**Kick-off: AC servo motor for feed and indexing axes**

Our machine-building customers need a strong, slow servo motor that drives a coupling or gearbox directly and turns smoothly at a few rpm. We expect 3,000 a year. Shorter motors on the same mounting will follow and should share tooling. This is a middle-priced product: cost matters, but not at the expense of torque or life.

**Ratings**
- 2.63 kW at 1200 rpm; 34 N m at stall on 14.8 A, from a drive with a 300 V DC bus.
- 120 N m for about a second; the drive can give 75 A.
- 1000 N across the middle of the shaft end and 400 N pushing it inward, for 15,000 hours at rated speed.
- The rotor stays whole if a load drives it to 3500 rpm with the drive disconnected.

**Fixed interfaces**
- Machine face 146 mm square, with a socket for a 130 j6 pilot and four M10 screws on a 165 mm circle, tightened from the motor's side.
- Shaft end 28 j6 x 60 to IEC 60072, with an 8 x 7 x 50 key and an M10 centre thread. Hubs seat against a shoulder level with the flange face.
- Separate M23 plugs for power and signals, fitted from behind.
- The drive needs absolute position within one turn, from a resolver or an encoder, and has a 24 V over-temperature trip input.

**Room and surroundings**
- 165 mm square and 360 mm deep behind the flange face. Connectors may rise 130 mm above the shaft axis. At most 32 kg.
- 40 C air, no fan, bolted to a machine casting. IP65 with plugs fitted; gearbox oil may splash the shaft.
- The axes are level and may coast when power goes.

We have a machine shop, welding, winding, varnishing, painting and test bays. Suppliers cover plastics, rubber, sheet metal, castings, forgings, extrusions, pressings, plating and catalogue parts.

# The design

## What the shaft and the supply ask for

At 1200 rpm (125.7 rad/s), 2630 W is 20.9 N m. Stall is harder: 34 N m on 14.8 A needs 2.3 N m/A. That constant generates 2.3 x 125.7 / √3 = 167 V between lines at 1200 rpm. A 300 V bus gives 300 / √2 = 212 V, which leaves room for winding drops.

The bearings sit 228.5 mm apart, and the 1000 N acts 49 mm ahead of the front one. That bearing carries 1000 x 277.5 / 228.5 = 1.21 kN, plus the 400 N thrust. I size the structure for 136 N m, the peak I expect from the motor.

## Fitting the torque into 146 mm

| Question | Chosen | Alternative | Why it loses |
|---|---|---|---|
| Outer wall | The stator sheets themselves | Round or square aluminium housing, 8 mm thick | Keeping the back iron, slot area falls from 160 to 87 mm²; 14.8 A then runs at 8.6 A/mm² instead of 4.7 |
| Smooth turning | Six rotor rings, staggered | Skewed stator sheets | The sheets are the wall, so its flats and bolt holes would twist too |
| Holding the ends | Four bolts through the stack | Brackets screwed into the stack's ends | The stack's welds alone would carry the loads from one bracket to the other |
| Position | Resolver | Optical encoder | Its electronics would sit behind a winding that may reach 140 C |

The torque needs no gearing. Over a 76 mm bore and a 168 mm stack, 34 N m is a shear of 34 / (2π x 0.038² x 0.168) = 22 kPa, reasonable without a fan.

## Magnets, teeth and copper

Eight poles of N40UH magnet, 5 mm thick, stand 74 mm across. A 0.4 mm glass band leaves 0.6 mm of air. I expect about 0.85 T in the gap when hot. The 5.4 mm teeth concentrate this to 0.85 x 9.95 / 5.4 = 1.57 T, so they saturate at peak current.

Twenty-four slots hold twelve coils of 23 turns, each turn four 1.0 mm strands. A phase is four coils in series. A liner and a U-shaped wedge insulate each slot.

With 24 slots and eight poles, cogging repeats every 15 degrees. Six rings at 2.5 degree steps cover that period. This costs about 4% of the torque and needs three rotor sheets; each is used face up and face down to give six angles.

At 3500 rpm a 23.8 g magnet pulls outward with 0.0238 x 0.0345 x 366² = 110 N. Spread over its face this is 0.16 MPa, or 0.16 x 37 / 0.4 = 15 MPa in the band, which is low for resin glass.

## Keeping a 0.6 mm gap true

Steel end plates are welded to the stack. Their faces and 138 mm registers are then cut with the stack held by its bore, so both brackets centre from the surface that matters. Dowels only set the angle.

Four M6 x 200 bolts pull the brackets together and engage 11 mm of thread in the front one. At 8 kN each and a friction of 0.1, the joint holds 4 x 8000 x 0.1 x 0.07 = 224 N m, against 136.

## Two bearings, one fixed

The front 6007 is fixed. Inward thrust passes from the shaft's circlip through the bearing to a circlip in the bracket. With a 16 kN rating and an equivalent load near 1.45 kN, its life is (16 / 1.45)³ million turns, about 18,700 hours at 1200 rpm.

The rear 6205 slides against a 100 N wave spring. A rotor 50 K warmer than the shell grows 228 x 12e-6 x 50 = 0.14 mm between bearings. An O-ring stops the outer ring from creeping in the warm aluminium bore.

The shaft is C45. Its keyed end still contains a 24 mm circle, so 136 N m gives a nominal 50 MPa in torsion. Fatigue at the keyway and shoulder, with bending added, has yet to be worked out. The key's flank in the hub sees 136 / 0.014 / (42 x 3) = 77 MPa.

## How the pieces are made

| Pieces | Material | Process | What it asks of the shape |
|---|---|---|---|
| Front and rear brackets, feedback housing | Aluminium A380 | Die casting, then machining | Draft, even walls, cored wells, 0.5 mm stock on machined faces |
| Stator and rotor sheets | Electrical steel M400-50A, 0.5 mm | Stamping | Rotor sheets fit the 76 mm slug from the stator bore; a motor uses 336 of each |
| Stack end plates | Mild steel S235 | Laser cutting; machined after welding | Flat outline, extra thickness |
| Shaft | Steel C45 | Turning, milling, hardening, grinding | Centres at both ends, stepped seats |
| Balancing plates | Stainless steel 304 | Laser cutting, boring | Flat disc |
| Resolver clamps | Structural steel S355 | Stamping | Flat, rounded corners |
| End cover | PBT-GF30 V0 | Injection moulding | Draft, thin ribs |
| Liners, wedges, label; cover gasket | PET; foam | Die cutting; wedges sawn from a ready-formed U | Constant thickness |

At 3,000 a year, with shorter motors to follow, casting and stamping tools are worthwhile. A shorter motor changes the stack, winding, rotor and tie bolts and keeps every casting.

Magnets, wire, bearings, seals, resolver, receptacles, warning signs and fasteners are bought.

## Keeping water out and leads in order

The shaft seal's sprung lip faces outward, against water and gearbox oil; grease between its two lips keeps them wet. O-rings, gaskets and flange sealant close the other joints. Varnish and paint seal the stack.

Three phase leads pass a grommeted window in the rear bracket and rise into the power receptacle. An earth lead runs from its own screw in the unpainted housing to a contact that makes first. The housing screws thread into the rear end plate and carry earth to the stack.

Three thermal switches in series, one on a coil of each phase, open at 140 C. They share the signal receptacle with three twisted resolver pairs.

## Assembly against the magnets' pull

1. Weld and machine the stack, wind it, and varnish it.
2. Shrink plates and sheets onto the shaft, glue and band the magnets, balance, and fit the rear bearing.
3. Fit the front bearing in its bracket, press in the rotor, and fit the shaft circlip through the seal bore.
4. Slide the stator over the rotor in a jig that holds both shaft centres. Without it, the magnets would pull band and bore together.
5. Add the rear bracket, tie bolts, housing and resolver. Set the resolver's zero, clamp it, and wire the receptacles.
6. Fit the seal, cover, label, warning signs and key.

The seal can be changed from the front. Removing the cover exposes the resolver. Bearing changes need the jig.

## Verdict against the brief

| Target | Verdict |
|---|---|
| 2.63 kW at 1200 rpm, 300 V | To be tested; an estimated 188 V generated with cold magnets, against 212 V available |
| 34 N m at 14.8 A | To be tested; estimated constant 2.33 N m/A |
| 120 N m within 75 A | To be tested; estimated 136 N m at 68 A |
| Smooth at a few rpm | To be tested |
| Shaft loads, 15,000 h | Open: the shaft's fatigue has yet to be worked out. Ordinary 2RS seals and grease won't last this long near a 120 C skin, so a high-temperature grade must be specified. Grease life to be tested; by calculation the front bearing lasts 18,700 h, and the rear one carries only 1000 x 49 / 228.5 = 214 N across |
| 3500 rpm, disconnected | To be tested; 15 MPa in the band by calculation. The motor's open power receptacle then carries 188 x 3500 / 1200 = 548 V, which the instructions must warn of |
| Flange, shaft and plug interfaces | Met: 146 mm flange, 130 j6 pilot, four 12 mm holes on 165 mm, reached from behind; 28 j6 x 60 shaft, 8 x 7 x 50 key, M10 thread, shoulder at the flange face; two M23 receptacles facing rearward |
| Absolute position, thermal trip | Met by the two-pole resolver and the switches |
| Room | Met by the bare motor only: 321.5 of 360 mm behind the flange, 114.4 of 130 mm above the axis, under 147 of 165 mm square. Missed with the mating plugs: they and their cable bends have 38.5 mm of depth left, too little |
| 32 kg | Estimated 29 kg; to be weighed |
| 40 C, no fan | To be tested |
| IP65, gearbox oil | To be tested, with oil on the shaft seal |
| Level axes, may coast | Met; no brake is needed or fitted |
| Shared tooling | Met: shorter motors keep the three casting tools, the cover's mould and, with six shorter rotor rings, the sheets' stamping tools |
| Middle price | Not costed |

Cooling is the first weak spot. A coil's 324 g of copper is 11.5 m of four-strand wire, so a hot phase has about 0.36 ohm and stall loses 3 x 14.8² x 0.36 = 237 W. At 10 W/m²K, the 0.18 m² skin sheds 0.18 x 10 x 80 = 144 W when it is 80 K above the air. The rest must leave through the flange, so the stall rating depends on the machine casting. What casting can take these 93 W has to be worked out and stated before release. In 40 C air that skin is at 120 C and burns at a touch. A yellow hot-surface sign on each side of the stack warns of this, as a single one could end up facing the machine. The instructions must tell the machine builder to guard the motor wherever hands can reach, without shutting off its air.

The second is demagnetisation. At 68 A and 140 C, I estimate 615 kA/m at the magnets' edges, against a knee near 690. The instructions must therefore set the drive's limit to 68 A, not the 75 A that it can give, and a hot test at 68 A must confirm the margin.

The third is the balancing plates' tight fit, which yields their bores slightly. Their grip when hot needs a push-off test.

May the plugs and cables reach beyond your 360 mm? If not, the receptacles must move forward, over the stack, before the motor can be released. A sealed way for their leads, within the 15.6 mm of height left, has to be worked out; the model doesn't have it.

design.py (build123d, millimetres) builds the pieces and their assembly, and ends with product, the parts list, where each made piece names the folder of its shop programs. Its other words: bodies: what moves as one, the first standing still; joins: how the copies of a body hold; joints: a tree, each at 0 in the pose drawn; flexible: thin and springy; cables: drawn only; order: each copy with the way it comes from, and how far; show: about six seconds of the product at work; stands: false if it is held, hung or bolted down; mounted: what a wall, door or bench holds; in_place: wound, tied or threaded where it sits; yearly: how many are made in a year; spec: the ratings, loads, sizes and flows of such a product; drives: what moves each axis; tools: tool points with their payload. Part 1 of 2:

FILE: design.py
"""Brushless AC servo motor: 146 mm flange, 2.63 kW at 1200 rpm, 14.8 A, 300 V DC bus, 8 poles, resolver, no brake.

Round pieces are built along their own z, which points rearward in the motor, with their own y upward.
Names that end in _X are distances behind the flange face.
"""
import math

from build123d import *


# Body
BODY = 146
AXIS_HEIGHT = BODY / 2
FLAT = 96  # between two corner channels
CHANNEL_R = 11
EDGE_R = 1.2
STACK_X, REAR_X, HOUSING_X, COVER_X, END_X = 50, 229, 257, 298, 312
EAR = (40, 63)  # the bolt holes beside the channels
DOWEL_AT, DOWEL_D, DOWEL_L, DOWEL_OUT = (-34.5, 69), 3, 10, 2.5
DOWEL_PLAY = 0.2  # the spigots centre, the dowels only clock
NIP = 0.2  # how far the resolver's rim stands proud of its seat
PRESS, SEAT_PRESS = 0.02, 0.012  # interference of dowels and key, and of bearing seats in k5

# Die castings, all
STOCK = 0.5  # on machined faces
LEAD_IN = 0.5
CAST_R = 1.5
ROOM_D, BAY_W, BAY_SPAN, BAY_R = 134, 64, 138.4, 5  # round room with a bay behind each flat
REGISTER_D, SPIGOT_L, SPIGOT_PLAY = 138, 2.5, 0.04  # centres the brackets on the stack
HOLE_DRAFT = 2.5

# Front bracket; IEC 60072 flange FF165: pilot 130 j6, four holes on a 165 circle
FLANGE_T, FLANGE_R, FLANGE_EDGE_R = 15, 14, 1.5
PARTING_X = FLANGE_T - FLANGE_EDGE_R
PILOT_D, PILOT_H, PILOT_BORE = 130, 3.5, 118
MOUNT_PCD, MOUNT_D, MOUNT_CHAMFER = 165, 12, 1
FLANGE_DRAFT, FRONT_DRAFT, FRONT_ROOM_DRAFT = 1.3, 0.85, 1.5
RECESS_X, FRONT_FLOOR_X = 2, 7.5  # a hub on the shaft's shoulder runs clear of the recess
FRONT_HUB_D, HUB_X = 74, 32
FRONT_RIB_T, FRONT_RIB_X = 4.6, 21
SEAL_STOP_X, SEAL_OD, SEAL_W = 9.3, 52, 7
SEAL_STOP_D, RELIEF_D, RELIEF_X = 48, 56, 11  # the shaft's circlip goes in through the stop
TIE_D, TIE_L, TIE_HOLE_D = 6, 200, 6.6
TIE_THREAD_FROM, TIE_THREAD_TO = 33, 47  # between two cored wells
EAR_CORE_D, EAR_CORE_X = 9, 14
POCKET, POCKET_DEPTH = [(33.5, 69), (33.5, 60), (47.5, 50.5), (52, 69)], 10.5  # cores out the flange beside each mounting hole
FACE_GROOVE_IN, FACE_GROOVE_OUT, FACE_GROOVE_X = 29.5, 36, 4.5  # cores out the hub's root

# Bearings as bore, outside, width, ball
FRONT_BEARING, FRONT_BEARING_X = (35, 62, 14, 7.9), 12  # 6007, fixed
REAR_BEARING, REAR_BEARING_X = (25, 52, 15, 7.9), 240  # 6205, sliding
BALLS = 9
BORE_PLAY = 0.02  # G6 in both brackets
FRONT_SHOULDER_X = FRONT_BEARING_X + FRONT_BEARING[2]
CIRCLIP_T, CIRCLIP_GROOVE_D, CIRCLIP_GROOVE_W = 1.5, 33, 1.6  # DIN 471 for 35 mm
BORE_CLIP_T, BORE_CLIP_GROOVE_D, BORE_CLIP_GROOVE_W = 2, 65, 2.15  # DIN 472 for 62 mm
BORE_CLIP_GROOVE_X = FRONT_SHOULDER_X - 0.1
CREEP_CORD, CREEP_GROOVE_D, CREEP_GROOVE_W = 1.5, 54.5, 2  # an O-ring keeps the sliding ring from creeping round in the warm bore
CREEP_RING_X = REAR_BEARING_X + REAR_BEARING[2] / 2
WAVE_OD, WAVE_ID, WAVE_T, WAVE_H, WAVE_BITE = 51.6, 43.5, 0.6, 2.4, 0.2  # 3.9 high when free; presses on the shim with 100 N
SHIM_OD, SHIM_ID, SHIM_T = 51.9, 42, 0.5  # DIN 988 42 x 52, keeps the spring off the aluminium

# Stator
SHEET_T = 0.5
PLATE_T, PLATE_BORE, PLATE_CHAMFER, REGISTER_L = 5.5, 136, 0.4, 3  # faces and registers are cut on the welded stack, from its bore
CORE_X = STACK_X + PLATE_T
CORE_L = REAR_X - STACK_X - 2 * PLATE_T
STATOR_SHEETS = round(CORE_L / SHEET_T)  # stacked to height, so that a sheet or two less make up for their coating
STEP_FROM, STEP_H = 2, 0.4  # a step along the top flat
BORE_D, SLOTS, TOOTH_W = 76, 24, 5.4
SLOT_PITCH = 360 / SLOTS
SLOT_MOUTH, SLOT_IN, SLOT_OUT = 2.5, 39.4, 61.5
FLANK = math.radians(SLOT_PITCH / 2)
SLOT_R = (SLOT_OUT * math.sin(FLANK) - TOOTH_W / 2) / (1 + math.sin(FLANK))  # the round floor runs into both flanks
LINER_T, CUFF = 0.25, 3
WEDGE_T, WEDGE_H, WEDGE_R = 0.35, 4, 0.5  # a U inside the liner, which its legs lap
COIL_SPAN = 3 * SLOT_PITCH  # one pole
BUNDLE_W, BUNDLE_H, BUNDLE_R = 10.5, 13, 3  # an end turn's section, radial and axial; 92 enamelled wires fill 67% of it
INNER_LAYER_R, SEPARATOR_T = 46.75, 0.5
OUTER_LAYER_R = INNER_LAYER_R + BUNDLE_W + SEPARATOR_T
NECK_H, KNEE_R, INNER_LEAN = 9, 1.5, 1.8  # the inner coils lean away from their neighbours by so many degrees
CROWN_H = NECK_H + KNEE_R + BUNDLE_H
CROWN_X = CORE_X + CORE_L + CROWN_H
CORD_D, STITCH_DROP = 1.2, 5
SWITCH_D, SWITCH_H, SWITCH_ANGLES = 9, 4, (120, 240, 360)  # one on an inner coil of each phase
WRAP_T, WRAP_ARC, SWITCH_LEAD_D = 0.6, 27, 1.4  # reinforced insulation between the winding and the switches' circuit
WRAP_R = INNER_LAYER_R - BUNDLE_W / 2
SWITCH_R = math.sqrt((WRAP_R - WRAP_T) ** 2 - (SWITCH_D / 2) ** 2) - SWITCH_H / 2
LABEL, LABEL_R, LABEL_X = (70, 40, 0.2), 3, 140
SIGN_R, SIGN_CORNER_R, SIGN_X = 26, 3, 200  # a hot-surface triangle on each side, clear of the label

# Rotor, all
POLES, RINGS = 8, 6
MAGNET_T, MAGNET_L, MAGNET_ARC, GLUE = 5, 27.8, 38, 0.05
RING_PITCH = 28
RIB_W, RIB_H = 3.7, 0.8  # each magnet drops between two ribs, with 0.1 of play a side
STAGGER = SLOT_PITCH / RINGS  # the rings add up to one slot of skew
RING_TURNS = [(ring - (RINGS - 1) / 2) * STAGGER for ring in range(RINGS)]
MIDDLE_TURN, SECOND_TURN, END_TURN = RING_TURNS[RINGS // 2:]
ROTOR_D, BAND_T = 64, 0.4
MAGNET_D = ROTOR_D + 2 * MAGNET_T
ROTOR_L = RINGS * RING_PITCH
ROTOR_X = CORE_X + (CORE_L - ROTOR_L) / 2
RING_SHEETS = round(RING_PITCH / SHEET_T)
ROTOR_BORE, LIGHT_D, LIGHT_PCD = 35, 9, 50
TAB_W, TAB_R = 5.9, 15.8
BALANCE_T, WEIGHT_D, WEIGHT_PCD, WEIGHTS = 4, 4, 60, 12
BALANCE_BORE = 34.96  # H7; tighter than the sheets, as the stainless plates grow more than the warm shaft

# Shaft; IEC 60072 end 28 j6 x 60, key DIN 6885 A, centre hole DIN 332 D M10
SHAFT_D, SHAFT_OUT, SHAFT_CHAMFER = 28, 60, 1
KEY_W, KEY_H, KEY_L, KEY_DEPTH = 8, 7, 50, 4
KEY_ANGLE = 20
END_THREAD, END_TAP, END_DRILL, END_CONE_D = 10, 22, 28, 13
SHOULDER_D, COLLAR_D = 33.4, 41  # the flat that a hub is drawn against, and the collar between bearing and rotor
SEAL_LAND_D = 34.8  # for the 35 mm seal; the front bearing passes clear of the lips' track
CORE_SEAT_D, CORE_SEAT_END_X = 35.04, 229  # r6
REAR_SHOULDER_D, NECK_D = 31, 20
TAB_WAY_W, TAB_WAY_R = 6, 15.6
TAIL_D, TAIL_PLAY, TAIL_THREAD, TAIL_PITCH, TAIL_END_X = 12, 0.02, 10, 1, 297
TAIL_RELIEF_D, TAIL_RELIEF_W, TAIL_CENTRE_D = 8.4, 2, 4

# Rear bracket; its own z runs from the stack's end
REAR_L = HOUSING_X - REAR_X
REAR_DRAFT, REAR_ROOM_DRAFT = 0.95, 1.9
REAR_FLOOR = 24.5
REAR_HUB_D, REAR_HUB_FACE = 63, 10
SPRING_FLOOR = REAR_BEARING_X + REAR_BEARING[2] + WAVE_H + SHIM_T - REAR_X
BAFFLE_D = 26
RING_D, RING_BORE, RING_L = 134, 124, 6  # spigot for the housing
ORING_CORD, ORING_GROOVE_D, ORING_GROOVE_W, ORING_GROOVE_AT = 2, 130.8, 2.7, 1.5
WINDOW_R, WINDOW_W, WINDOW_ARC, WINDOW_DRAFT = 50, 19, 46, 5  # for the leads
GROMMET_T, GROMMET_LIP = 0.8, 1.2
REAR_RIB_T, REAR_RIB_H, REAR_RIB_ANGLES = 3.6, 4, (30, 150, 210, 270, 330)
TIE_SEAT, TIE_WELL_D = 7, 12
REAR_CORE_L = 18  # the housing screws pass through to the rear end plate

# Resolver, size 21, all
RESOLVER_X, RESOLVER_L, RESOLVER_D, RESOLVER_BODY_D, RESOLVER_RIM = 262, 26, 52.4, 49.5, 5
RESOLVER_ROTOR_X, RESOLVER_ROTOR_L, RESOLVER_ROTOR_D, RESOLVER_GAP = 263.5, 21, 32, 0.3
RESOLVER_HUB_D, RESOLVER_PLAY = 61, 0.04
CLAMP_X = RESOLVER_X + RESOLVER_RIM
CLAMP_R, CLAMP_BOSS_D, CLAMP_TAP, CLAMP_DRILL = 31.5, 9, 6.5, 8.5
CLAMP_T, CLAMP_W, CLAMP_NOSE, CLAMP_HEEL, CLAMP_CORNER_R = 3, 10, 6.5, 5, 2
CLAMP_REACH = CLAMP_R - RESOLVER_D / 2
CLAMP_SLOPE = NIP / (CLAMP_REACH + CLAMP_BOSS_D / 2 - STOCK)  # its nose bears on the resolver's rim, its heel on the boss
CLAMP_SEAT_X = CLAMP_X - CLAMP_SLOPE * CLAMP_REACH
WASHER_OD, WASHER_ID, WASHER_T, NUT_T = 16.6, 10.7, 2.5, 8.4

# Feedback housing; its own z runs from the rear bracket
HOUSING_L = COVER_X - HOUSING_X
HOUSING_DRAFT, HOUSING_ROOM_DRAFT = 0.75, 1.8
RIM_FROM, RIM_TO, RIM_BORE = 6.6, 8.6, 126
RIM_CORE_AT, TOP_CORE_AT, RIM_CORE_D = (28, 68), (20, 68.6), 4
TOP_WALL, TOP_BAY, NOOK_AT, NOOK_D = 6, (-32, 34.5), (40.5, 53.5), 7.4
HOUSING_SEAT, HOUSING_WELL_D, HOUSING_CORE_L = 8, 11.2, 32
EARTH_AT, EARTH_FACE, EARTH_LUG_W, EARTH_HEADING = (-61, 16), 21, 9, 55
COVER_SCREW_AT, EARTH_TAP = (41, 65), 10
TERMINAL_T, LOCK_WASHER = 1.6, (7.6, 4.6, 0.9)
LEAD_HOLE_D, LEAD_HOLE_L, BASE_TAP, BASE_DRILL = 18, 10, 4.5, 5.5
PAD_W, PAD_FROM, PAD_END = 6, 64.3, 37.5  # ribs under the top keep the receptacles' screw holes blind

# Cover
GASKET_T, GASKET_FITTED = 1.5, 1  # closed-cell silicone foam, soft enough not to bow the cover
COVER_L = END_X - COVER_X - GASKET_FITTED
COVER_DRAFT, COVER_EDGE_R = 1, 0.8
COVER_WALL, COVER_WELL_D, COVER_SEAT = 2.8, 8.4, 2.4
COVER_STOP_D, GASKET_HOLE_D, GASKET_BORE = 7.4, 7.8, 134  # collars limit the gasket's squeeze
LIP_D, LIP_T, LIP_L = 133.4, 1.8, 3.5
COVER_RIB_T, COVER_RIB_H = 1.5, 4
COVER_LAND = 3  # round each screw well, the cover's and the housing's

# M23 x 1 angled receptacles; their own z is upward from the base, x toward the barrel
RECEPTACLE_X, RECEPTACLE_Y = 281, 17.5
BASE_W, BASE_T, BASE_R, BASE_PITCH = 28, 5.5, 4, 20
BASE_GASKET_T, BASE_LIFT = 1, 0.8  # free and fitted
SWIVEL_D, NOSE_R, FLUTE_D = 26, 15, 6.6
SHELL_FROM, SHELL_TO, SHELL_EDGE_R = 11, 40.5, 2.5
SEAM_X, SEAM_Z, SEAM_R, SEAM_W = 6, 34.5, 11, 0.3
BARREL_Z, BARREL_D, BARREL_BORE = 26, 23, 19.4
HOOD_END, BARREL_RING_AT, POWER_END, SIGNAL_END = 22, 24.5, 39, 40.5
POWER_THREAD, SIGNAL_THREAD, SIGNAL_NOSE_D = (29, 38), (29, 35), 21.4
HOOD_ROWS = [  # the lid runs from square to round: x, width, bottom, top, lower and upper corner radius
    (8, BASE_W, SHELL_FROM, SHELL_TO, SHELL_EDGE_R, SHELL_EDGE_R), (12, BASE_W, SHELL_FROM, SHELL_TO, 2.6, 3.4), (16, 27.8, 11.1, 40.4, 3.6, 6),
    (19.5, 27.2, 11.6, 40, 7, 10), (HOOD_END, 26.2, 12.8, 39.3, 12, 13),
]
LID_SCREW_AT, LID_SEAT_Z = (-4.6, 11), 38
THREAD_FLAT_W, FLASH_W, FLASH_H = 4, 0.4, 0.1  # where the lid's die parts
MARK_FROM, MARK_W = 11, 2.4  # a pointed rib on the hood
INSERT_FROM, INSERT_STEP, INSERT_TO, INSERT_RIM_D, SHROUD_T = 10, 17, 28, 20.6, 0.8  # the insert shrouds each contact at both ends
CONTACT_FROM, CONTACT_TO, EARTH_TO, CRIMP_L = 14, 36, 37.5, 7  # the earth pin makes first and breaks last
CONTACT_BODY = {2: 3.4, 1: 2}  # by the pin's diameter; each lead follows its contact into the insert

CLEARANCE = {2: 2.2, 3: 3.4, 4: 4.5, 5: 5.5}  # holes for screws
TAP_DRILL = {3: 2.5, 4: 3.3, 5: 4.2, 6: 5, 10: 8.5}


def polar(radius, angle):
    return (radius * math.cos(math.radians(angle)), radius * math.sin(math.radians(angle)))


def pinwheel(x, y):
    """A point, and the same a quarter turn further each time."""
    return [(x, y), (-y, x), (-x, -y), (y, -x)]


TIE_EARS = pinwheel(*EAR)
SCREW_EARS = pinwheel(-EAR[0], EAR[1])
COVER_SCREWS = pinwheel(*COVER_SCREW_AT)
RIM_CORES = pinwheel(*RIM_CORE_AT) + pinwheel(*RIM_CORE_AT[::-1]) + [(side * TOP_CORE_AT[0], TOP_CORE_AT[1]) for side in (-1, 1)]
MOUNT_HOLES = pinwheel(*polar(MOUNT_PCD / 2, 45))
BASE_SCREWS = pinwheel(BASE_PITCH / 2, BASE_PITCH / 2)
LID_SCREWS = [(LID_SCREW_AT[0], side * LID_SCREW_AT[1]) for side in (-1, 1)]
CLAMP_ANGLES = (30, 150, 270)
CLAMP_SCREWS = [polar(CLAMP_R, a) for a in CLAMP_ANGLES]
SLOT_ANGLES = [(k + 0.5) * SLOT_PITCH for k in range(SLOTS)]
COIL_ANGLES = [2 * SLOT_PITCH * (k + 1) for k in range(SLOTS // 2)]  # outer and inner in turn; every third is of one phase
WEIGHT_HOLES = [polar(WEIGHT_PCD / 2, k * 360 / WEIGHTS) for k in range(WEIGHTS)]
V_PIN, EARTH_PIN, U_PIN, W_PIN = POWER_PINS = pinwheel(4, 4)
SPARE_PINS = pinwheel(7, 0)  # for a brake
SIGNAL_PINS = [polar(6.5, 10 + 40 * k) for k in range(9)] + [polar(2.4, 90 + 120 * k) for k in range(3)]


# Sketches that several pieces share

def circles(places, diameter, z=0):
    with BuildSketch(Plane.XY.offset(z)) as sketch:
        with Locations(*places):
            Circle(diameter / 2)
    return sketch.sketch


def half_section(points):
    """Corners as (radius, z) or (radius, z, fillet), to be revolved about z."""
    with BuildSketch(Plane.XZ) as sketch:
        with BuildLine():
            Polyline(*[p[:2] for p in points], close=True)
        make_face()
        for r, z, radius in (p for p in points if len(p) == 3):
            fillet(sketch.vertices().sort_by_distance((r, z, 0))[0], radius)
    return sketch.sketch


def body_outline(z=0, raised=0, raised_from=-FLAT / 2):
    """The square with a channel in each corner. The top flat may be raised, wholly or in part."""
    with BuildSketch(Plane.XY.offset(z)) as sketch:
        Rectangle(BODY, BODY)
        if raised:
            with Locations((raised_from, BODY / 2)):
                Rectangle(FLAT / 2 - raised_from, raised, align=Align.MIN)
        with GridLocations(FLAT + BODY, FLAT + BODY, 2, 2):
            RectangleRounded(BODY, BODY, CHANNEL_R, mode=Mode.SUBTRACT)
        fillet([v for v in sketch.vertices() if math.hypot(v.X, v.Y) > math.hypot(FLAT, BODY) / 2 - 0.1], EDGE_R)
    return sketch.sketch


def room_outline(z, top=BAY_SPAN / 2, sides=(-BAY_W / 2, BAY_W / 2), top_r=BAY_R, nooks=()):
    """The mouth of a casting's room: the bays keep the wall even behind the flats."""
    with BuildSketch(Plane.XY.offset(z)) as sketch:
        RectangleRounded(BAY_SPAN, BAY_W, BAY_R)
        RectangleRounded(BAY_W, BAY_SPAN / 2, BAY_R, align=(Align.CENTER, Align.MAX))
        with Locations((sides[0], 0)):
            RectangleRounded(sides[1] - sides[0], top, top_r, align=Align.MIN)
        Circle(ROOM_D / 2)
        if nooks:
            with Locations(*nooks):
                Circle(NOOK_D / 2)
        fillet([v for v in sketch.vertices() if abs(math.hypot(v.X, v.Y) - ROOM_D / 2) < 0.01], 2)
    return sketch.sketch


def spigot_arcs(z):
    """Four arcs between the bays, with stock."""
    with BuildSketch(Plane.XY.offset(z)) as sketch:
        Circle(REGISTER_D / 2 + STOCK)
        Rectangle(BAY_W + 3, BODY, mode=Mode.SUBTRACT)
        Rectangle(BODY, BAY_W + 3, mode=Mode.SUBTRACT)
    return sketch.sketch


def spokes(angles, inner, outer, width, z):
    with BuildSketch(Plane.XY.offset(z)) as sketch:
        with Locations(*[Rot(0, 0, a) * Pos((inner + outer) / 2, 0) for a in angles]):
            Rectangle(outer - inner, width)
    return sketch.sketch


def slot_half_width(radius, inset=0):
    """Between teeth with parallel flanks."""
    return radius * math.tan(FLANK) - (TOOTH_W / 2 + inset) / math.cos(FLANK)


def slot_outline(start, inset=0, z=0, mouth_r=0):
    """A pear-shaped slot along x from the radius start, less inset on its flanks and floor."""
    end = SLOT_OUT - SLOT_R - (SLOT_R - inset) * math.sin(FLANK)
    near, far = slot_half_width(start, inset), slot_half_width(end, inset)
    with BuildSketch(Plane.XY.offset(z)) as sketch:
        with BuildLine():
            Polyline((end, far), (start, near), (start, -near), (end, -far))
            ThreePointArc((end, -far), (SLOT_OUT - inset, 0), (end, far))
        make_face()
        if mouth_r:
            fillet(sketch.vertices().group_by(Axis.X)[0], mouth_r)
    return sketch.sketch


def drafted(sketch, amount, angle):
    """A prism that narrows away from its sketch."""
    with BuildPart() as prism:
        extrude(sketch, amount, dir=(0, 0, 1))
        draft([f for f in prism.faces() if abs(f.normal_at().Z) < 0.5], Plane(sketch.face().center(), z_dir=(0, 0, amount)), angle)
    return prism.part


def roots(part, z, within):
    """The edges that lie on a casting's floor at z or rise from it."""
    return [e for e in part.edges() if any(abs(v.Z - z) < 0.001 and math.hypot(v.X, v.Y) < within for v in e.vertices())]


# Castings

def flange_pockets():
    with BuildPart() as pockets:
        with BuildSketch(Plane.XY.offset(-STOCK)) as mouths:
            with PolarLocations(0, 4):
                Polygon(*POCKET, align=None)
            fillet(mouths.vertices(), 2)
        extrude(amount=POCKET_DEPTH + STOCK, taper=3)
        mirror(about=Plane.YZ)
    return pockets.part


def flange_plate():
    """Widest where the die parts, with both edges rounded."""
    with BuildPart() as plate:
        with BuildSketch(Plane.XY.offset(PARTING_X), mode=Mode.PRIVATE) as outline:
            RectangleRounded(BODY, BODY, FLANGE_R)
        add(drafted(outline.sketch, -PARTING_X - STOCK, FLANGE_DRAFT))
        add(drafted(outline.sketch, FLANGE_EDGE_R, 8))
        fillet(plate.edges().group_by(Axis.Z)[0] + plate.edges().group_by(Axis.Z)[-1], FLANGE_EDGE_R)
    return plate.part


def front_casting():
    floor, hub_face, top = FRONT_FLOOR_X, HUB_X + STOCK, STACK_X + SPIGOT_L
    bore = FRONT_BEARING[1] / 2 - STOCK
    with BuildPart() as casting:
        add(flange_plate())
        extrude(body_outline(PARTING_X), STACK_X + STOCK - PARTING_X, taper=FRONT_DRAFT)
        extrude(spigot_arcs(STACK_X), SPIGOT_L)
        add(drafted(room_outline(top), floor - top, FRONT_ROOM_DRAFT), mode=Mode.SUBTRACT)
        extrude(circles([(0, 0)], FRONT_HUB_D, floor), hub_face - floor, taper=FRONT_ROOM_DRAFT)
        extrude(spokes(range(0, 360, 45), bore, REGISTER_D / 2 + 1, FRONT_RIB_T, floor), FRONT_RIB_X - floor, taper=HOLE_DRAFT)
        fillet(roots(casting.part, floor, BODY), CAST_R)
        # Pilot, and the recess inside it
        extrude(circles([(0, 0)], PILOT_D + 2 * STOCK + 0.4), -PILOT_H, taper=3)
        revolve(half_section([
            (0, -PILOT_H), (PILOT_BORE / 2 + 1, -PILOT_H), (PILOT_BORE / 2, RECESS_X, CAST_R), (FACE_GROOVE_OUT, RECESS_X), (FACE_GROOVE_OUT - 1, FACE_GROOVE_X, CAST_R),
            (FACE_GROOVE_IN + 1, FACE_GROOVE_X, CAST_R), (FACE_GROOVE_IN, RECESS_X), (0, RECESS_X),
        ]), mode=Mode.SUBTRACT)
        # Cored bores, pockets and holes
        seal, stop, shoulder = SEAL_OD / 2 - STOCK, SEAL_STOP_D / 2 - STOCK, FRONT_BEARING_X + STOCK
        revolve(half_section([
            (0, RECESS_X), (seal, RECESS_X), (seal - 0.5, SEAL_STOP_X - STOCK, 0.8), (stop, SEAL_STOP_X - STOCK), (stop - 0.3, shoulder), (bore - 0.75, shoulder, 0.8),
            (bore, hub_face), (0, hub_face),
        ]), mode=Mode.SUBTRACT)
        add(flange_pockets(), mode=Mode.SUBTRACT)
        extrude(circles(MOUNT_HOLES, MOUNT_D - STOCK, -STOCK), FLANGE_T + STOCK, taper=HOLE_DRAFT, mode=Mode.SUBTRACT)
        extrude(circles(SCREW_EARS, EAR_CORE_D, STACK_X + STOCK), EAR_CORE_X - STACK_X - STOCK, taper=1.6, mode=Mode.SUBTRACT)
        extrude(circles(TIE_EARS, EAR_CORE_D - 0.6, POCKET_DEPTH), TIE_THREAD_FROM - POCKET_DEPTH, taper=2.1, mode=Mode.SUBTRACT)
        extrude(circles(TIE_EARS, EAR_CORE_D - 1, STACK_X + STOCK), TIE_THREAD_TO - STACK_X - STOCK, taper=6, mode=Mode.SUBTRACT)
        extrude(circles(TIE_EARS, TAP_DRILL[TIE_D] - 0.2, TIE_THREAD_TO), TIE_THREAD_FROM - TIE_THREAD_TO, taper=2.6, mode=Mode.SUBTRACT)
    return casting.part


def make_front_bracket():
    bore, seal, pilot, spigot = (FRONT_BEARING[1] + BORE_PLAY) / 2, SEAL_OD / 2, PILOT_D / 2, (REGISTER_D - SPIGOT_PLAY) / 2
    top, c = STACK_X + SPIGOT_L, LEAD_IN
    with BuildPart() as bracket:
        add(front_casting())
        # Flange face and pilot; joint face and spigot
        revolve(half_section([(pilot - c, -PILOT_H), (pilot, c - PILOT_H), (pilot, 0), (BODY, 0), (BODY, -PILOT_H)]), mode=Mode.SUBTRACT)
        revolve(half_section([(spigot - c, top), (spigot, top - c), (spigot, STACK_X), (BODY, STACK_X), (BODY, top)]), mode=Mode.SUBTRACT)
        # Seal bore with its stop, relief for the inner ring, bearing bore with the circlip's groove, and hub face
        revolve(half_section([
            (0, RECESS_X), (seal + c, RECESS_X), (seal, RECESS_X + 1), (seal, SEAL_STOP_X), (SEAL_STOP_D / 2, SEAL_STOP_X),
            (SEAL_STOP_D / 2, RELIEF_X), (RELIEF_D / 2, RELIEF_X), (RELIEF_D / 2, FRONT_BEARING_X), (bore, FRONT_BEARING_X),
            (bore, HUB_X - c), (bore + c, HUB_X), (FRONT_HUB_D / 2, HUB_X), (FRONT_HUB_D / 2, HUB_X + 1), (0, HUB_X + 1),
        ]), mode=Mode.SUBTRACT)
        extrude(circles([(0, 0)], BORE_CLIP_GROOVE_D, BORE_CLIP_GROOVE_X), BORE_CLIP_GROOVE_W, mode=Mode.SUBTRACT)
        extrude(circles(MOUNT_HOLES, MOUNT_D), FLANGE_T, mode=Mode.SUBTRACT)
        extrude(circles(MOUNT_HOLES, MOUNT_D + 2 * MOUNT_CHAMFER, FLANGE_T), -MOUNT_CHAMFER, taper=45, mode=Mode.SUBTRACT)
        # Tie bolts and dowel
        extrude(circles(TIE_EARS, TIE_D, TIE_THREAD_FROM), TIE_THREAD_TO - TIE_THREAD_FROM, mode=Mode.SUBTRACT)
        extrude(circles([DOWEL_AT], DOWEL_D - PRESS, STACK_X), -DOWEL_L, mode=Mode.SUBTRACT)
    return bracket.part


def window_outline(z, grow=0):
    with BuildSketch(Plane.XY.offset(z)) as sketch:
        SlotArc(Edge.make_circle(WINDOW_R, start_angle=90 - WINDOW_ARC / 2, end_angle=90 + WINDOW_ARC / 2), WINDOW_W + 2 * grow)
    return sketch.sketch


def rear_casting():
    back, hub_end, seat = REAR_L + STOCK, CLAMP_X - NIP - REAR_X + STOCK, RESOLVER_X - REAR_X + STOCK
    with BuildPart() as casting:
        extrude(body_outline(-STOCK), REAR_L + 2 * STOCK, taper=REAR_DRAFT)
        extrude(spigot_arcs(0), -SPIGOT_L)
        extrude(room_outline(-SPIGOT_L), REAR_FLOOR + SPIGOT_L, taper=REAR_ROOM_DRAFT, mode=Mode.SUBTRACT)
        extrude(circles([(0, 0)], REAR_HUB_D, REAR_FLOOR), REAR_HUB_FACE - STOCK - REAR_FLOOR, taper=HOLE_DRAFT)
        fillet(roots(casting.part, REAR_FLOOR, BODY), CAST_R)
        # Behind the web: spigot ring, resolver hub with three bosses, and ribs
        revolve(half_section([(RING_BORE / 2, back), (RING_D / 2 + STOCK + 0.3, back), (RING_D / 2 + STOCK, REAR_L + RING_L), (RING_BORE / 2 + 0.5, REAR_L + RING_L)]))
        with BuildSketch(Plane.XY.offset(back)) as hub:
            Circle(RESOLVER_HUB_D / 2)
            with Locations(*CLAMP_SCREWS):
                Circle(CLAMP_BOSS_D / 2)
            fillet([v for v in hub.vertices() if math.hypot(v.X, v.Y) < RESOLVER_HUB_D / 2 + 0.01], 3)
        extrude(amount=hub_end - back, taper=3)
        extrude(spokes(REAR_RIB_ANGLES, RESOLVER_D / 2, RING_D / 2 - 2, REAR_RIB_T, back), REAR_RIB_H, taper=5)
        fillet(roots(casting.part, back, RING_BORE / 2 + 0.1), 1)
        # Cored bores, window and holes
        bore, baffle, pilot = REAR_BEARING[1] / 2 - STOCK, BAFFLE_D / 2 - STOCK, RESOLVER_D / 2 - STOCK
        revolve(half_section([
            (0, REAR_HUB_FACE - STOCK), (bore, REAR_HUB_FACE - STOCK), (bore - 0.75, SPRING_FLOOR - STOCK, 0.8), (baffle - 0.4, SPRING_FLOOR - STOCK), (baffle, seat),
            (pilot - 0.4, seat, 0.8), (pilot, hub_end), (0, hub_end),
        ]), mode=Mode.SUBTRACT)
        add(drafted(window_outline(back), REAR_FLOOR - back, WINDOW_DRAFT), mode=Mode.SUBTRACT)
        extrude(circles(TIE_EARS, TIE_WELL_D, back), TIE_SEAT - back, taper=2.1, mode=Mode.SUBTRACT)
        extrude(circles(TIE_EARS, TIE_HOLE_D - STOCK, -STOCK), TIE_SEAT + STOCK, taper=3.2, mode=Mode.SUBTRACT)
        extrude(circles(SCREW_EARS, EAR_CORE_D, -STOCK), REAR_CORE_L + STOCK, taper=2.4, mode=Mode.SUBTRACT)
        extrude(circles(SCREW_EARS, CLEARANCE[5] - STOCK, back), REAR_CORE_L - back, taper=2.7, mode=Mode.SUBTRACT)
    return casting.part


def make_rear_bracket():
    spigot, ring, bore, pilot = (REGISTER_D - SPIGOT_PLAY) / 2, (RING_D - SPIGOT_PLAY) / 2, (REAR_BEARING[1] + BORE_PLAY) / 2, (RESOLVER_D + RESOLVER_PLAY) / 2
    groove, ring_end, seat, hub_end, c = REAR_L + ORING_GROOVE_AT, REAR_L + RING_L, RESOLVER_X - REAR_X, CLAMP_X - NIP - REAR_X, LEAD_IN
    with BuildPart() as bracket:
        add(rear_casting())
        # Both joint faces with their spigots, and the O-ring's groove
        revolve(half_section([(spigot - c, -SPIGOT_L), (spigot, c - SPIGOT_L), (spigot, 0), (BODY, 0), (BODY, -SPIGOT_L)]), mode=Mode.SUBTRACT)
        revolve(half_section([
            (ring - c, ring_end), (ring, ring_end - c), (ring, groove + ORING_GROOVE_W), (ORING_GROOVE_D / 2, groove + ORING_GROOVE_W),
            (ORING_GROOVE_D / 2, groove), (ring, groove), (ring, REAR_L), (BODY, REAR_L), (BODY, ring_end),
        ]), mode=Mode.SUBTRACT)
        # Bearing bore with its O-ring's groove, grease baffle and resolver seat
        revolve(half_section([
            (0, REAR_HUB_FACE - 1), (bore + 8, REAR_HUB_FACE - 1), (bore + 8, REAR_HUB_FACE), (bore + c, REAR_HUB_FACE), (bore, REAR_HUB_FACE + c),
            (bore, SPRING_FLOOR), (BAFFLE_D / 2, SPRING_FLOOR), (BAFFLE_D / 2, seat), (pilot, seat), (pilot, hub_end - c), (pilot + c, hub_end),
            (pilot + 12, hub_end), (pilot + 12, hub_end + 1), (0, hub_end + 1),
        ]), mode=Mode.SUBTRACT)
        extrude(circles([(0, 0)], CREEP_GROOVE_D, CREEP_RING_X - REAR_X), CREEP_GROOVE_W / 2, both=True, mode=Mode.SUBTRACT)
        # Tie bolts, housing screws, clamp screws and dowels
        extrude(circles(TIE_EARS, TIE_HOLE_D), TIE_SEAT, mode=Mode.SUBTRACT)
        extrude(circles(SCREW_EARS, CLEARANCE[5], REAR_L), REAR_CORE_L - REAR_L, mode=Mode.SUBTRACT)
        extrude(circles(CLAMP_SCREWS, TAP_DRILL[3], hub_end), -CLAMP_DRILL, mode=Mode.SUBTRACT)
        extrude(circles(CLAMP_SCREWS, 3, hub_end), -CLAMP_TAP, mode=Mode.SUBTRACT)
        extrude(circles([DOWEL_AT], DOWEL_D - PRESS), DOWEL_L, mode=Mode.SUBTRACT)
        extrude(circles([DOWEL_AT], DOWEL_D - PRESS, REAR_L), -DOWEL_L, mode=Mode.SUBTRACT)
    return bracket.part


def housing_casting():
    back = HOUSING_L + STOCK
    with BuildPart() as casting:
        add(drafted(body_outline(back, raised=2 * STOCK), -back - STOCK, HOUSING_DRAFT))
        add(drafted(room_outline(back, BODY / 2 - TOP_WALL + 0.1, TOP_BAY, 3, pinwheel(*NOOK_AT)), RIM_TO - back, HOUSING_ROOM_DRAFT), mode=Mode.SUBTRACT)
        fillet(roots(casting.part, RIM_TO, BODY), CAST_R)
        revolve(half_section([
            (0, -STOCK), (RING_D / 2 - STOCK, -STOCK), (RING_D / 2 - 2 * STOCK, RIM_FROM, 1), (RIM_BORE / 2, RIM_FROM), (RIM_BORE / 2 + 0.4, RIM_TO), (0, RIM_TO),
        ]), mode=Mode.SUBTRACT)
        with BuildSketch(Plane.XY.offset(RIM_FROM)):  # lug for the earth screw
            with Locations(EARTH_AT):
                Circle(EARTH_LUG_W / 2)
                Rectangle(BODY / 2 - 2 + EARTH_AT[0], EARTH_LUG_W, align=(Align.MAX, Align.CENTER))
        extrude(amount=EARTH_FACE - RIM_FROM, taper=HOLE_DRAFT)
        with BuildSketch(Plane.XY.offset(RIM_FROM), mode=Mode.PRIVATE) as foot:
            RectangleRounded(PAD_W, TOP_WALL, CAST_R, align=(Align.CENTER, Align.MIN))
        pad = drafted(foot.sketch, PAD_END - RIM_FROM, 1.5)
        with Locations(*[(side * RECEPTACLE_Y + row * BASE_PITCH / 2, PAD_FROM) for side in (-1, 1) for row in (-1, 1)]):
            add(pad)
        # Cored wells and holes
        extrude(circles(SCREW_EARS, HOUSING_WELL_D, back), HOUSING_SEAT - back, taper=HOUSING_ROOM_DRAFT, mode=Mode.SUBTRACT)
        extrude(circles(SCREW_EARS, CLEARANCE[5] - STOCK, -STOCK), HOUSING_SEAT + STOCK, taper=3, mode=Mode.SUBTRACT)
        extrude(circles(COVER_SCREWS, EAR_CORE_D, -STOCK), HOUSING_CORE_L + STOCK, taper=HOUSING_ROOM_DRAFT, mode=Mode.SUBTRACT)
        extrude(circles(COVER_SCREWS, TAP_DRILL[4] - 0.1, back), HOUSING_CORE_L - back, taper=2.8, mode=Mode.SUBTRACT)
        extrude(circles(RIM_CORES, RIM_CORE_D, -STOCK), RING_L, taper=3, mode=Mode.SUBTRACT)
        extrude(circles([DOWEL_AT], DOWEL_D - STOCK, -STOCK), 2 * DOWEL_OUT, taper=3, mode=Mode.SUBTRACT)
    return casting.part


def make_feedback_housing():
    bore, top = RING_D / 2, Plane.XZ.offset(-BODY / 2)
    receptacles = [(side * RECEPTACLE_Y, RECEPTACLE_X - HOUSING_X) for side in (-1, 1)]
    screws = [(x + dx, z + dz) for x, z in receptacles for dx, dz in BASE_SCREWS]
    with BuildPart() as housing:
        add(housing_casting())
        # Both faces, and the bore with a lead-in for the O-ring
        revolve(half_section([(0, -1), (BODY, -1), (BODY, 0), (bore + 0.4, 0), (bore, 1.1), (bore, RING_L + 0.3), (0, RING_L + 0.3)]), mode=Mode.SUBTRACT)
        split(bisect_by=Plane.XY.offset(HOUSING_L), keep=Keep.BOTTOM)
        # The top is milled flat for the receptacles
        split(bisect_by=top, keep=Keep.TOP)
        extrude(top * circles(receptacles, LEAD_HOLE_D), LEAD_HOLE_L, mode=Mode.SUBTRACT)
        extrude(top * circles(screws, TAP_DRILL[3]), BASE_DRILL, mode=Mode.SUBTRACT)
        extrude(top * circles(screws, 3), BASE_TAP, mode=Mode.SUBTRACT)
        # Housing screws, cover screws, earth screw and dowel
        extrude(circles(SCREW_EARS, CLEARANCE[5]), HOUSING_SEAT, mode=Mode.SUBTRACT)
        extrude(circles(COVER_SCREWS, 4, HOUSING_L), HOUSING_CORE_L - HOUSING_L, mode=Mode.SUBTRACT)
        extrude(circles([EARTH_AT], TAP_DRILL[4], EARTH_FACE), RIM_FROM - EARTH_FACE, mode=Mode.SUBTRACT)
        extrude(circles([EARTH_AT], 4, EARTH_FACE), -EARTH_TAP, mode=Mode.SUBTRACT)
        extrude(circles([DOWEL_AT], DOWEL_D + DOWEL_PLAY), 2 * DOWEL_OUT, mode=Mode.SUBTRACT)
    return housing.part


def sharp_corners(sketch):
    def tangents(vertex):
        return [e % end for e in sketch.edges() for end in (0, 1) if (e @ end - vertex.center()).length < 0.001]
    return [v for v in sketch.vertices() if Vector.cross(*tangents(v)).length > 0.1]


def cover_room_outline():
    """Inside the cover's wall, with the corners left full, so that the gasket is pressed all round each screw well."""
    with BuildSketch() as sketch:
        Rectangle(BODY - 2 * COVER_WALL, BODY - 2 * COVER_WALL)
        with GridLocations(FLAT + BODY - 2 * COVER_WALL, FLAT + BODY - 2 * COVER_WALL, 2, 2):
            RectangleRounded(BODY, BODY, CHANNEL_R + COVER_WALL, mode=Mode.SUBTRACT)
        for wells, d in ((COVER_SCREWS, COVER_WELL_D), (SCREW_EARS, HOUSING_WELL_D)):
            with Locations(*[(x + math.copysign(d / 2, x), y + math.copysign(d / 2, y)) for x, y in wells]):
                RectangleRounded(2 * (d + COVER_LAND), 2 * (d + COVER_LAND), d / 2 + COVER_LAND, mode=Mode.SUBTRACT)
        fillet(sharp_corners(sketch), 1.5)
    return sketch.sketch


def make_end_cover():
    floor = COVER_L - COVER_WALL
    with BuildPart() as cover:
        extrude(body_outline(), COVER_L, taper=COVER_DRAFT)
        fillet(cover.edges().group_by(Axis.Z)[-1], COVER_EDGE_R)
        add(drafted(cover_room_outline(), floor, COVER_DRAFT), mode=Mode.SUBTRACT)
        fillet(cover.edges().filter_by_position(Axis.Z, floor - 0.01, floor + 0.01), COVER_EDGE_R)
        # Centring lip, ribs, stop collars and screw wells
        revolve(half_section([(LIP_D / 2 + 0.1, floor + 1), (LIP_D / 2 - 0.05, 0.5 - LIP_L), (LIP_D / 2 - 0.5, -LIP_L), (LIP_D / 2 - LIP_T + 0.25, -LIP_L), (LIP_D / 2 - LIP_T + 0.08, floor + 1)]))
        extrude(spokes(range(0, 360, 45), 15, LIP_D / 2 - 1, COVER_RIB_T, floor), -COVER_RIB_H, taper=COVER_DRAFT)
        revolve(half_section([(15 - COVER_RIB_T / 2, floor), (15 + COVER_RIB_T / 2, floor), (14.9 + COVER_RIB_T / 2, floor - COVER_RIB_H), (15.1 - COVER_RIB_T / 2, floor - COVER_RIB_H)]))
        with BuildSketch(mode=Mode.PRIVATE) as mouth:  # cores out the corners over the housing's wells
            with Locations((-EAR[0], EAR[1] - HOUSING_WELL_D / 2)):
                Rectangle(HOUSING_WELL_D, BODY / 2 - COVER_WALL - EAR[1] + HOUSING_WELL_D / 2, align=(Align.CENTER, Align.MIN))
            fillet(mouth.vertices().group_by(Axis.Y)[0], HOUSING_WELL_D / 2 - 0.5)
            fillet(mouth.vertices().group_by(Axis.Y)[-1], 1.5)
        pocket = drafted(mouth.sketch, floor, COVER_DRAFT)
        with PolarLocations(0, 4):
            add(pocket, mode=Mode.SUBTRACT)
        extrude(circles(COVER_SCREWS, COVER_STOP_D), -GASKET_FITTED)
        extrude(circles(COVER_SCREWS, COVER_WELL_D, COVER_L), COVER_SEAT - COVER_L, taper=COVER_DRAFT, mode=Mode.SUBTRACT)
        extrude(circles(COVER_SCREWS, CLEARANCE[4], COVER_SEAT), -COVER_SEAT - GASKET_FITTED, taper=COVER_DRAFT, mode=Mode.SUBTRACT)
    return cover.part


def make_cover_gasket():
    with BuildPart() as gasket:
        with BuildSketch():
            add(body_outline())
            Circle(GASKET_BORE / 2, mode=Mode.SUBTRACT)
            with Locations(*COVER_SCREWS):
                Circle(GASKET_HOLE_D / 2, mode=Mode.SUBTRACT)
        extrude(amount=GASKET_T)
    return gasket.part


# Stator

def make_stator_lamination():
    with BuildPart() as sheet:
        with BuildSketch():
            add(body_outline(raised=STEP_H, raised_from=STEP_FROM))
            Circle(BORE_D / 2, mode=Mode.SUBTRACT)
            with PolarLocations(0, SLOTS, SLOT_ANGLES[0]):
                add(slot_outline(SLOT_IN), mode=Mode.SUBTRACT)
            with PolarLocations(SLOT_IN, SLOTS, SLOT_ANGLES[0]):
                Rectangle(2 * SLOT_MOUTH, SLOT_MOUTH, mode=Mode.SUBTRACT)
            with Locations(*TIE_EARS, *SCREW_EARS):  # for the tie bolts and the tips of the housing screws
                Circle(TIE_HOLE_D / 2, mode=Mode.SUBTRACT)
        extrude(amount=SHEET_T)
    return sheet.part


def end_plate(out):
    """z = 0 lies on the sheets; out is -1 at the front and 1 at the rear."""
    face, register, c = out * PLATE_T, REGISTER_D / 2, PLATE_CHAMFER
    with BuildPart() as plate:
        extrude(body_outline(raised=STEP_H, raised_from=STEP_FROM), face)
        # Register for the bracket's spigot, tie bolts and dowel
        revolve(half_section([
            (0, 0), (PLATE_BORE / 2, 0), (PLATE_BORE / 2, face - out * REGISTER_L), (register, face - out * REGISTER_L), (register, face - out * c), (register + c, face), (0, face),
        ]), mode=Mode.SUBTRACT)
        extrude(circles(TIE_EARS, TIE_HOLE_D), face, mode=Mode.SUBTRACT)
        extrude(circles([DOWEL_AT], DOWEL_D + DOWEL_PLAY, face), -out * REGISTER_L, mode=Mode.SUBTRACT)
    return plate.part


def make_stack_end_plate():
    return end_plate(-1)


def make_rear_end_plate():
    with BuildPart() as plate:
        add(end_plate(1))
        extrude(circles(SCREW_EARS, 5), PLATE_T, mode=Mode.SUBTRACT)  # the housing screws earth the stack
    return plate.part


def make_slot_liner():
    """Both legs run up under the tooth tips."""
    with BuildPart() as liner:
        extrude(slot_outline(SLOT_IN), CORE_L + 2 * CUFF)
        extrude(slot_outline(SLOT_IN - 1, LINER_T), CORE_L + 2 * CUFF, mode=Mode.SUBTRACT)
    return liner.part


def wedge_outline(z=0):
    with BuildSketch(Plane.XY.offset(z)) as sketch:
        add(slot_outline(SLOT_IN, LINER_T, mouth_r=WEDGE_R + WEDGE_T))
        add(slot_outline(SLOT_IN + WEDGE_T, LINER_T + WEDGE_T, mouth_r=WEDGE_R), mode=Mode.SUBTRACT)
        Rectangle(2 * (SLOT_IN + WEDGE_H), BORE_D, mode=Mode.INTERSECT)
    return sketch.sketch


def make_slot_wedge():
    with BuildPart() as wedge:
        extrude(wedge_outline(), CORE_L + 2 * CUFF, dir=(0, 0, 1))
    return wedge.part


def coil(layer_r, lean=0):
    """z = 0 is the middle of the stack."""
    half, reach = CORE_L / 2, KNEE_R + BUNDLE_H / 2
    knee = COIL_SPAN / 2 - math.degrees(math.atan(reach / layer_r)) - lean
    with BuildPart() as bundle:
        side = Rot(0, 0, COIL_SPAN / 2) * slot_outline(SLOT_IN + WEDGE_T, LINER_T, half + CUFF, mouth_r=1)
        extrude(side, -half - CUFF)
        extrude(Rot(0, 0, COIL_SPAN / 2) * wedge_outline(), half + CUFF, dir=(0, 0, 1), mode=Mode.SUBTRACT)
        with BuildSketch(Plane.XY.offset(half + NECK_H).rotated((0, 0, knee))) as neck:
            with Locations((layer_r, reach)):
                RectangleRounded(BUNDLE_W, BUNDLE_H, BUNDLE_R)
        loft([side.face(), neck.sketch.face()], ruled=True)
        pivot = Axis((0, 0, half + NECK_H), (*polar(1, knee), 0))
        revolve(neck.sketch, pivot, 90)
        revolve(neck.sketch.rotate(pivot, 90), Axis((0, 0, 0), (0, 0, -1)), knee)
        pressed, foot = layer_r + BUNDLE_W / 2 + 0.05, half + NECK_H  # the end turns are pressed round
        revolve(half_section([(pressed + 1.6, foot + 0.1), (pressed, foot + KNEE_R), (pressed, half + CROWN_H), (pressed + 2, half + CROWN_H)]), mode=Mode.SUBTRACT)
        mirror(about=Plane.XZ)
        mirror(about=Plane.XY)
    return bundle.part


def make_outer_coil():
    return coil(OUTER_LAYER_R)


def make_inner_coil():
    return coil(INNER_LAYER_R, INNER_LEAN)


def make_phase_separator():
    """A ring between the two layers, and a leaf between each two neighbours of a layer."""
    inner, outer, middle = INNER_LAYER_R - BUNDLE_W / 2, OUTER_LAYER_R + BUNDLE_W / 2, (INNER_LAYER_R + OUTER_LAYER_R) / 2
    with BuildPart() as tape:
        with BuildSketch():
            Circle(middle + SEPARATOR_T / 2)
            Circle(middle - SEPARATOR_T / 2, mode=Mode.SUBTRACT)
        extrude(amount=BUNDLE_H / 2, both=True)
        extrude(spokes(COIL_ANGLES[0::2], inner, middle, SEPARATOR_T, BUNDLE_H / 2), CUFF - CROWN_H)
        extrude(spokes(COIL_ANGLES[1::2], middle, outer, SEPARATOR_T, BUNDLE_H / 2), CUFF - CROWN_H)
    return tape.part

def make_lacing():
    """One stitch round both layers of the end turns; it passes between two coil sides, over a tooth."""
    with BuildPart() as stitch:
        with BuildSketch(Plane.XZ, mode=Mode.PRIVATE) as loop:
            with Locations(((INNER_LAYER_R + OUTER_LAYER_R) / 2, -STITCH_DROP / 2)):
                RectangleRounded(2 * BUNDLE_W + SEPARATOR_T + CORD_D, BUNDLE_H + STITCH_DROP + CORD_D, BUNDLE_R + CORD_D / 2)
        path = loop.sketch.wire()
        with BuildSketch(Plane(path @ 0, z_dir=path % 0)):
            Circle(CORD_D / 2)
        sweep(path=path)
    return stitch.part


def make_thermal_switch():
    with BuildPart() as capsule:
        extrude(circles([(0, 0)], SWITCH_D), SWITCH_H / 2, both=True)
        fillet(capsule.edges().sort_by(Axis.Z)[0], 1)
    return capsule.part


def make_switch_wrap():
    """Tape round a capsule and its two leads, bent to the inside of the end turns; z is the motor's axis."""
    inner, start = SWITCH_R - SWITCH_H / 2 - WRAP_T, Plane.XZ.rotated((0, 0, -WRAP_ARC / 2))
    with BuildPart() as wrap:
        with BuildSketch(start):
            with Locations(((inner + WRAP_R) / 2, 0)):
                RectangleRounded(WRAP_R - inner, SWITCH_D + 2 * WRAP_T, WRAP_T)
            with Locations((SWITCH_R, 0)):
                Circle(SWITCH_LEAD_D / 2, mode=Mode.SUBTRACT)
        revolve(revolution_arc=WRAP_ARC)
        with Locations(Pos(SWITCH_R, 0) * Rot(0, 90, 0)):
            add(make_thermal_switch(), mode=Mode.SUBTRACT)
    return wrap.part


def make_rating_label():
    with BuildPart() as label:
        with BuildSketch():
            RectangleRounded(LABEL[0], LABEL[1], LABEL_R)
        extrude(amount=LABEL[2])
    return label.part


def make_warning_sign():
    with BuildPart() as sign:
        with BuildSketch() as triangle:
            Polygon(*[polar(SIGN_R, a) for a in (90, 210, 330)], align=None)
            fillet(triangle.vertices(), SIGN_CORNER_R)
        extrude(amount=LABEL[2])
    return sign.part


# Rotor

def shaft_drive_side():
    """The shaft's contour as (radius, x) from the drive end to the collar's back."""
    end, seat, groove = SHAFT_D / 2, (FRONT_BEARING[0] + SEAT_PRESS) / 2, FRONT_BEARING_X - CIRCLIP_GROOVE_W
    land, collar, c = SEAL_LAND_D / 2, COLLAR_D / 2, LEAD_IN
    return [
        (end - SHAFT_CHAMFER, -SHAFT_OUT), (end, SHAFT_CHAMFER - SHAFT_OUT), (end, 0), (SHOULDER_D / 2, 0), (land, RECESS_X), (land, groove),
        (CIRCLIP_GROOVE_D / 2, groove), (CIRCLIP_GROOVE_D / 2, FRONT_BEARING_X), (seat, FRONT_BEARING_X), (seat, FRONT_SHOULDER_X),
        (collar - c, FRONT_SHOULDER_X), (collar, FRONT_SHOULDER_X + c), (collar, ROTOR_X - BALANCE_T),
    ]


def shaft_tail_side():
    """From the tail to the collar's back."""
    thread, tail, neck, seat = TAIL_THREAD / 2, (TAIL_D - TAIL_PLAY) / 2, NECK_D / 2, (REAR_BEARING[0] + SEAT_PRESS) / 2
    tail_end, seat_end, core, c = RESOLVER_ROTOR_X + RESOLVER_ROTOR_L - 1, REAR_BEARING_X + REAR_BEARING[2], CORE_SEAT_D / 2, LEAD_IN
    return [
        (thread - 0.7, TAIL_END_X), (thread, TAIL_END_X - 0.7), (thread, tail_end + TAIL_RELIEF_W), (TAIL_RELIEF_D / 2, tail_end + TAIL_RELIEF_W),
        (TAIL_RELIEF_D / 2, tail_end), (tail - c, tail_end), (tail, tail_end - c), (tail, RESOLVER_ROTOR_X), (neck, RESOLVER_ROTOR_X), (neck, seat_end + 1),
        (seat - c, seat_end + 1), (seat, seat_end), (seat, REAR_BEARING_X), (REAR_SHOULDER_D / 2, REAR_BEARING_X), (REAR_SHOULDER_D / 2, CORE_SEAT_END_X),
        (core - c, CORE_SEAT_END_X), (core, CORE_SEAT_END_X - 1), (core, ROTOR_X - BALANCE_T), (COLLAR_D / 2, ROTOR_X - BALANCE_T),
    ]


def make_shaft():
    cone = math.tan(math.radians(60))
    with BuildPart() as shaft:
        revolve(half_section([(0, -SHAFT_OUT), *shaft_drive_side(), *shaft_tail_side()[-2::-1], (0, TAIL_END_X)]))
        # Tapped centre hole in front and plain one behind
        extrude(circles([(0, 0)], TAP_DRILL[END_THREAD], -SHAFT_OUT), END_DRILL, mode=Mode.SUBTRACT)
        extrude(circles([(0, 0)], END_THREAD, -SHAFT_OUT), END_TAP, mode=Mode.SUBTRACT)
        revolve(half_section([(0, -SHAFT_OUT), (END_CONE_D / 2, -SHAFT_OUT), (0, END_CONE_D / 2 * cone - SHAFT_OUT)]), mode=Mode.SUBTRACT)
        revolve(half_section([(0, TAIL_END_X), (TAIL_CENTRE_D / 2, TAIL_END_X), (0, TAIL_END_X - TAIL_CENTRE_D / 2 * cone)]), mode=Mode.SUBTRACT)
        with BuildSketch(Plane.XZ.offset(KEY_DEPTH - SHAFT_D / 2)):
            with Locations((0, -SHAFT_OUT / 2)):
                SlotCenterToCenter(KEY_L - KEY_W, KEY_W - PRESS, rotation=90)  # P9
        extrude(amount=-KEY_H, mode=Mode.SUBTRACT)
        with BuildSketch(Plane.XZ.offset(-TAB_WAY_R)):  # keyway for the rotor sheets' tabs
            with Locations((0, (ROTOR_X + CORE_SEAT_END_X) / 2)):
                SlotCenterToCenter(CORE_SEAT_END_X - ROTOR_X, TAB_WAY_W, rotation=90)
        extrude(amount=-TAB_WAY_W, mode=Mode.SUBTRACT)
    return shaft.part


def rotor_sheet(turn):
    """Its poles stand turned against the tab, which staggers the rings; the front three rings take the same sheets face down."""
    # Each is blanked from the slug that a stator sheet's bore leaves
    with BuildPart() as sheet:
        with BuildSketch():
            Circle(ROTOR_D / 2)
            with PolarLocations(ROTOR_D / 2, POLES, turn):
                RectangleRounded(2 * RIB_H, RIB_W, 0.25)
            Circle(ROTOR_BORE / 2, mode=Mode.SUBTRACT)
            with Locations((0, TAB_R)):
                Rectangle(TAB_W, 3, align=(Align.CENTER, Align.MIN))
            with PolarLocations(LIGHT_PCD / 2, POLES, turn + 180 / POLES):  # under the middle of each pole, where there is least flux
                Circle(LIGHT_D / 2, mode=Mode.SUBTRACT)
        extrude(amount=SHEET_T)
    return sheet.part


def make_rotor_lamination():
    return rotor_sheet(MIDDLE_TURN)


def make_second_rotor_lamination():
    return rotor_sheet(SECOND_TURN)


def make_end_rotor_lamination():
    return rotor_sheet(END_TURN)


def make_balancing_plate():
    bore, rim, c = BALANCE_BORE / 2, MAGNET_D / 2, LEAD_IN
    with BuildPart() as plate:
        revolve(half_section([(bore + c, 0), (rim, 0), (rim, BALANCE_T), (bore + c, BALANCE_T), (bore, BALANCE_T - c), (bore, c)]))
        extrude(circles(WEIGHT_HOLES, WEIGHT_D), BALANCE_T, mode=Mode.SUBTRACT)  # take the balancing weights
    return plate.part


def make_magnet():
    with BuildPart() as magnet:
        with BuildSketch(Plane.XZ.rotated((0, 0, -MAGNET_ARC / 2))):
            with Locations((ROTOR_D / 2 + GLUE, 0)):
                Rectangle(MAGNET_T - GLUE, MAGNET_L, align=Align.MIN)
        revolve(revolution_arc=MAGNET_ARC)
    return magnet.part


def make_rotor_band():
    with BuildPart() as band:
        with BuildSketch():
            Circle(MAGNET_D / 2 + BAND_T)
            Circle(MAGNET_D / 2, mode=Mode.SUBTRACT)
        extrude(amount=ROTOR_L + 2 * BALANCE_T)
    return band.part


def make_resolver_clamp():
    with BuildPart() as clamp:
        with BuildSketch():
            with Locations(((CLAMP_HEEL - CLAMP_NOSE) / 2, 0)):
                RectangleRounded(CLAMP_HEEL + CLAMP_NOSE, CLAMP_W, CLAMP_CORNER_R)
            Circle(CLEARANCE[3] / 2, mode=Mode.SUBTRACT)
        extrude(amount=CLAMP_T)
    return clamp.part


# Bought units

def inner_ring(bore, outside, width, ball):
    """With the balls and their cage."""
    pitch, middle = (bore + outside) / 4, width / 2
    with BuildPart() as ring:
        revolve(half_section([(bore / 2, 0, 1), (pitch - 0.3 * ball, 0), (pitch - 0.3 * ball, width), (bore / 2, width, 1)]))
        revolve(half_section([(pitch - 1.5, middle - 0.6), (pitch + 1.5, middle - 0.6), (pitch + 1.5, middle + 0.6), (pitch - 1.5, middle + 0.6)]))
        with Locations((0, 0, middle)):
            with PolarLocations(pitch, BALLS):
                Sphere(ball / 2, rotation=(0, 90, 0))
    return ring.part


def outer_ring(bore, outside, width, ball):
    """With its raceway and two seals."""
    pitch = (bore + outside) / 4
    lip, land = pitch - 0.3 * ball + 0.05, pitch + 0.3 * ball
    with BuildPart() as ring:
        revolve(half_section([
            (outside / 2, 0, 1), (outside / 2, width, 1), (land, width), (land, width - 0.5), (lip, width - 0.5), (lip, width - 1.5),
            (land, width - 1.5), (land, 1.5), (lip, 1.5), (lip, 0.5), (land, 0.5), (land, 0),
        ]))
        with Locations((0, 0, width / 2)):
            Torus(pitch, ball / 2 + 0.03, mode=Mode.SUBTRACT)
    return ring.part


def make_shaft_seal():
    """z = 0 is its closed back, with the second lip."""
    r, h, w = SEAL_LAND_D / 2, (SEAL_OD - SEAL_LAND_D) / 2, SEAL_W
    case = [(0.93, 0), (1, 0.1), (1, 0.9), (0.93, 1), (0.76, 1), (0.72, 0.95), (0.72, 0.28)]
    lip = [(0.3, 0.28), (0.25, 0.42), (0.3, 0.56), (0.3, 0.76), (0.36, 0.8), (0.36, 0.88), (0.3, 0.95), (0.23, 0.95), (0, 0.72), (0.205, 0.28), (0.21, 0.18), (0, 0.1), (0, 0.04), (0.22, 0)]
    with BuildPart() as seal:
        revolve(half_section([(r + a * h, b * w) for a, b in case] + [(r + a * w, b * w) for a, b in lip]))
        with Locations((0, 0, 0.66 * w)):
            Torus(r + 0.34 * w, 0.07 * w)  # garter spring
    return seal.part


def make_circlip():
    inner, width, lug, gap = CIRCLIP_GROOVE_D / 2, 3.9, 5, 5
    with BuildPart() as clip:
        with BuildSketch():
            with Locations((0, 0.2 * width)):
                Circle(inner + 0.8 * width)
            with Locations((0, -inner)):
                RectangleRounded(gap + 2 * lug, 2 * lug - 1, 1.5)
            Circle(inner, mode=Mode.SUBTRACT)
            Rectangle(gap, 2 * inner, align=(Align.CENTER, Align.MAX), mode=Mode.SUBTRACT)
            with Locations(*[(side * (gap + lug) / 2, -inner - 2) for side in (-1, 1)]):
                Circle(1, mode=Mode.SUBTRACT)
        extrude(amount=CIRCLIP_T)
    return clip.part


def make_bore_circlip():
    outer, width, lug, gap = BORE_CLIP_GROOVE_D / 2, 5.5, 7.3, 8
    with BuildPart() as clip:
        with BuildSketch():
            Circle(outer + width)
            with Locations((0, -0.2 * width)):
                Circle(outer - 0.8 * width, mode=Mode.SUBTRACT)
            with Locations((0, -outer)):
                RectangleRounded(gap + 2 * width, 2 * lug, 1.5)
            Circle(outer, mode=Mode.INTERSECT)
            Rectangle(gap, 2 * outer, align=(Align.CENTER, Align.MAX), mode=Mode.SUBTRACT)
            with Locations(*[(side * (gap + width) / 2, 0.65 * lug - outer) for side in (-1, 1)]):
                Circle(1.25, mode=Mode.SUBTRACT)
        extrude(amount=BORE_CLIP_T)
    return clip.part
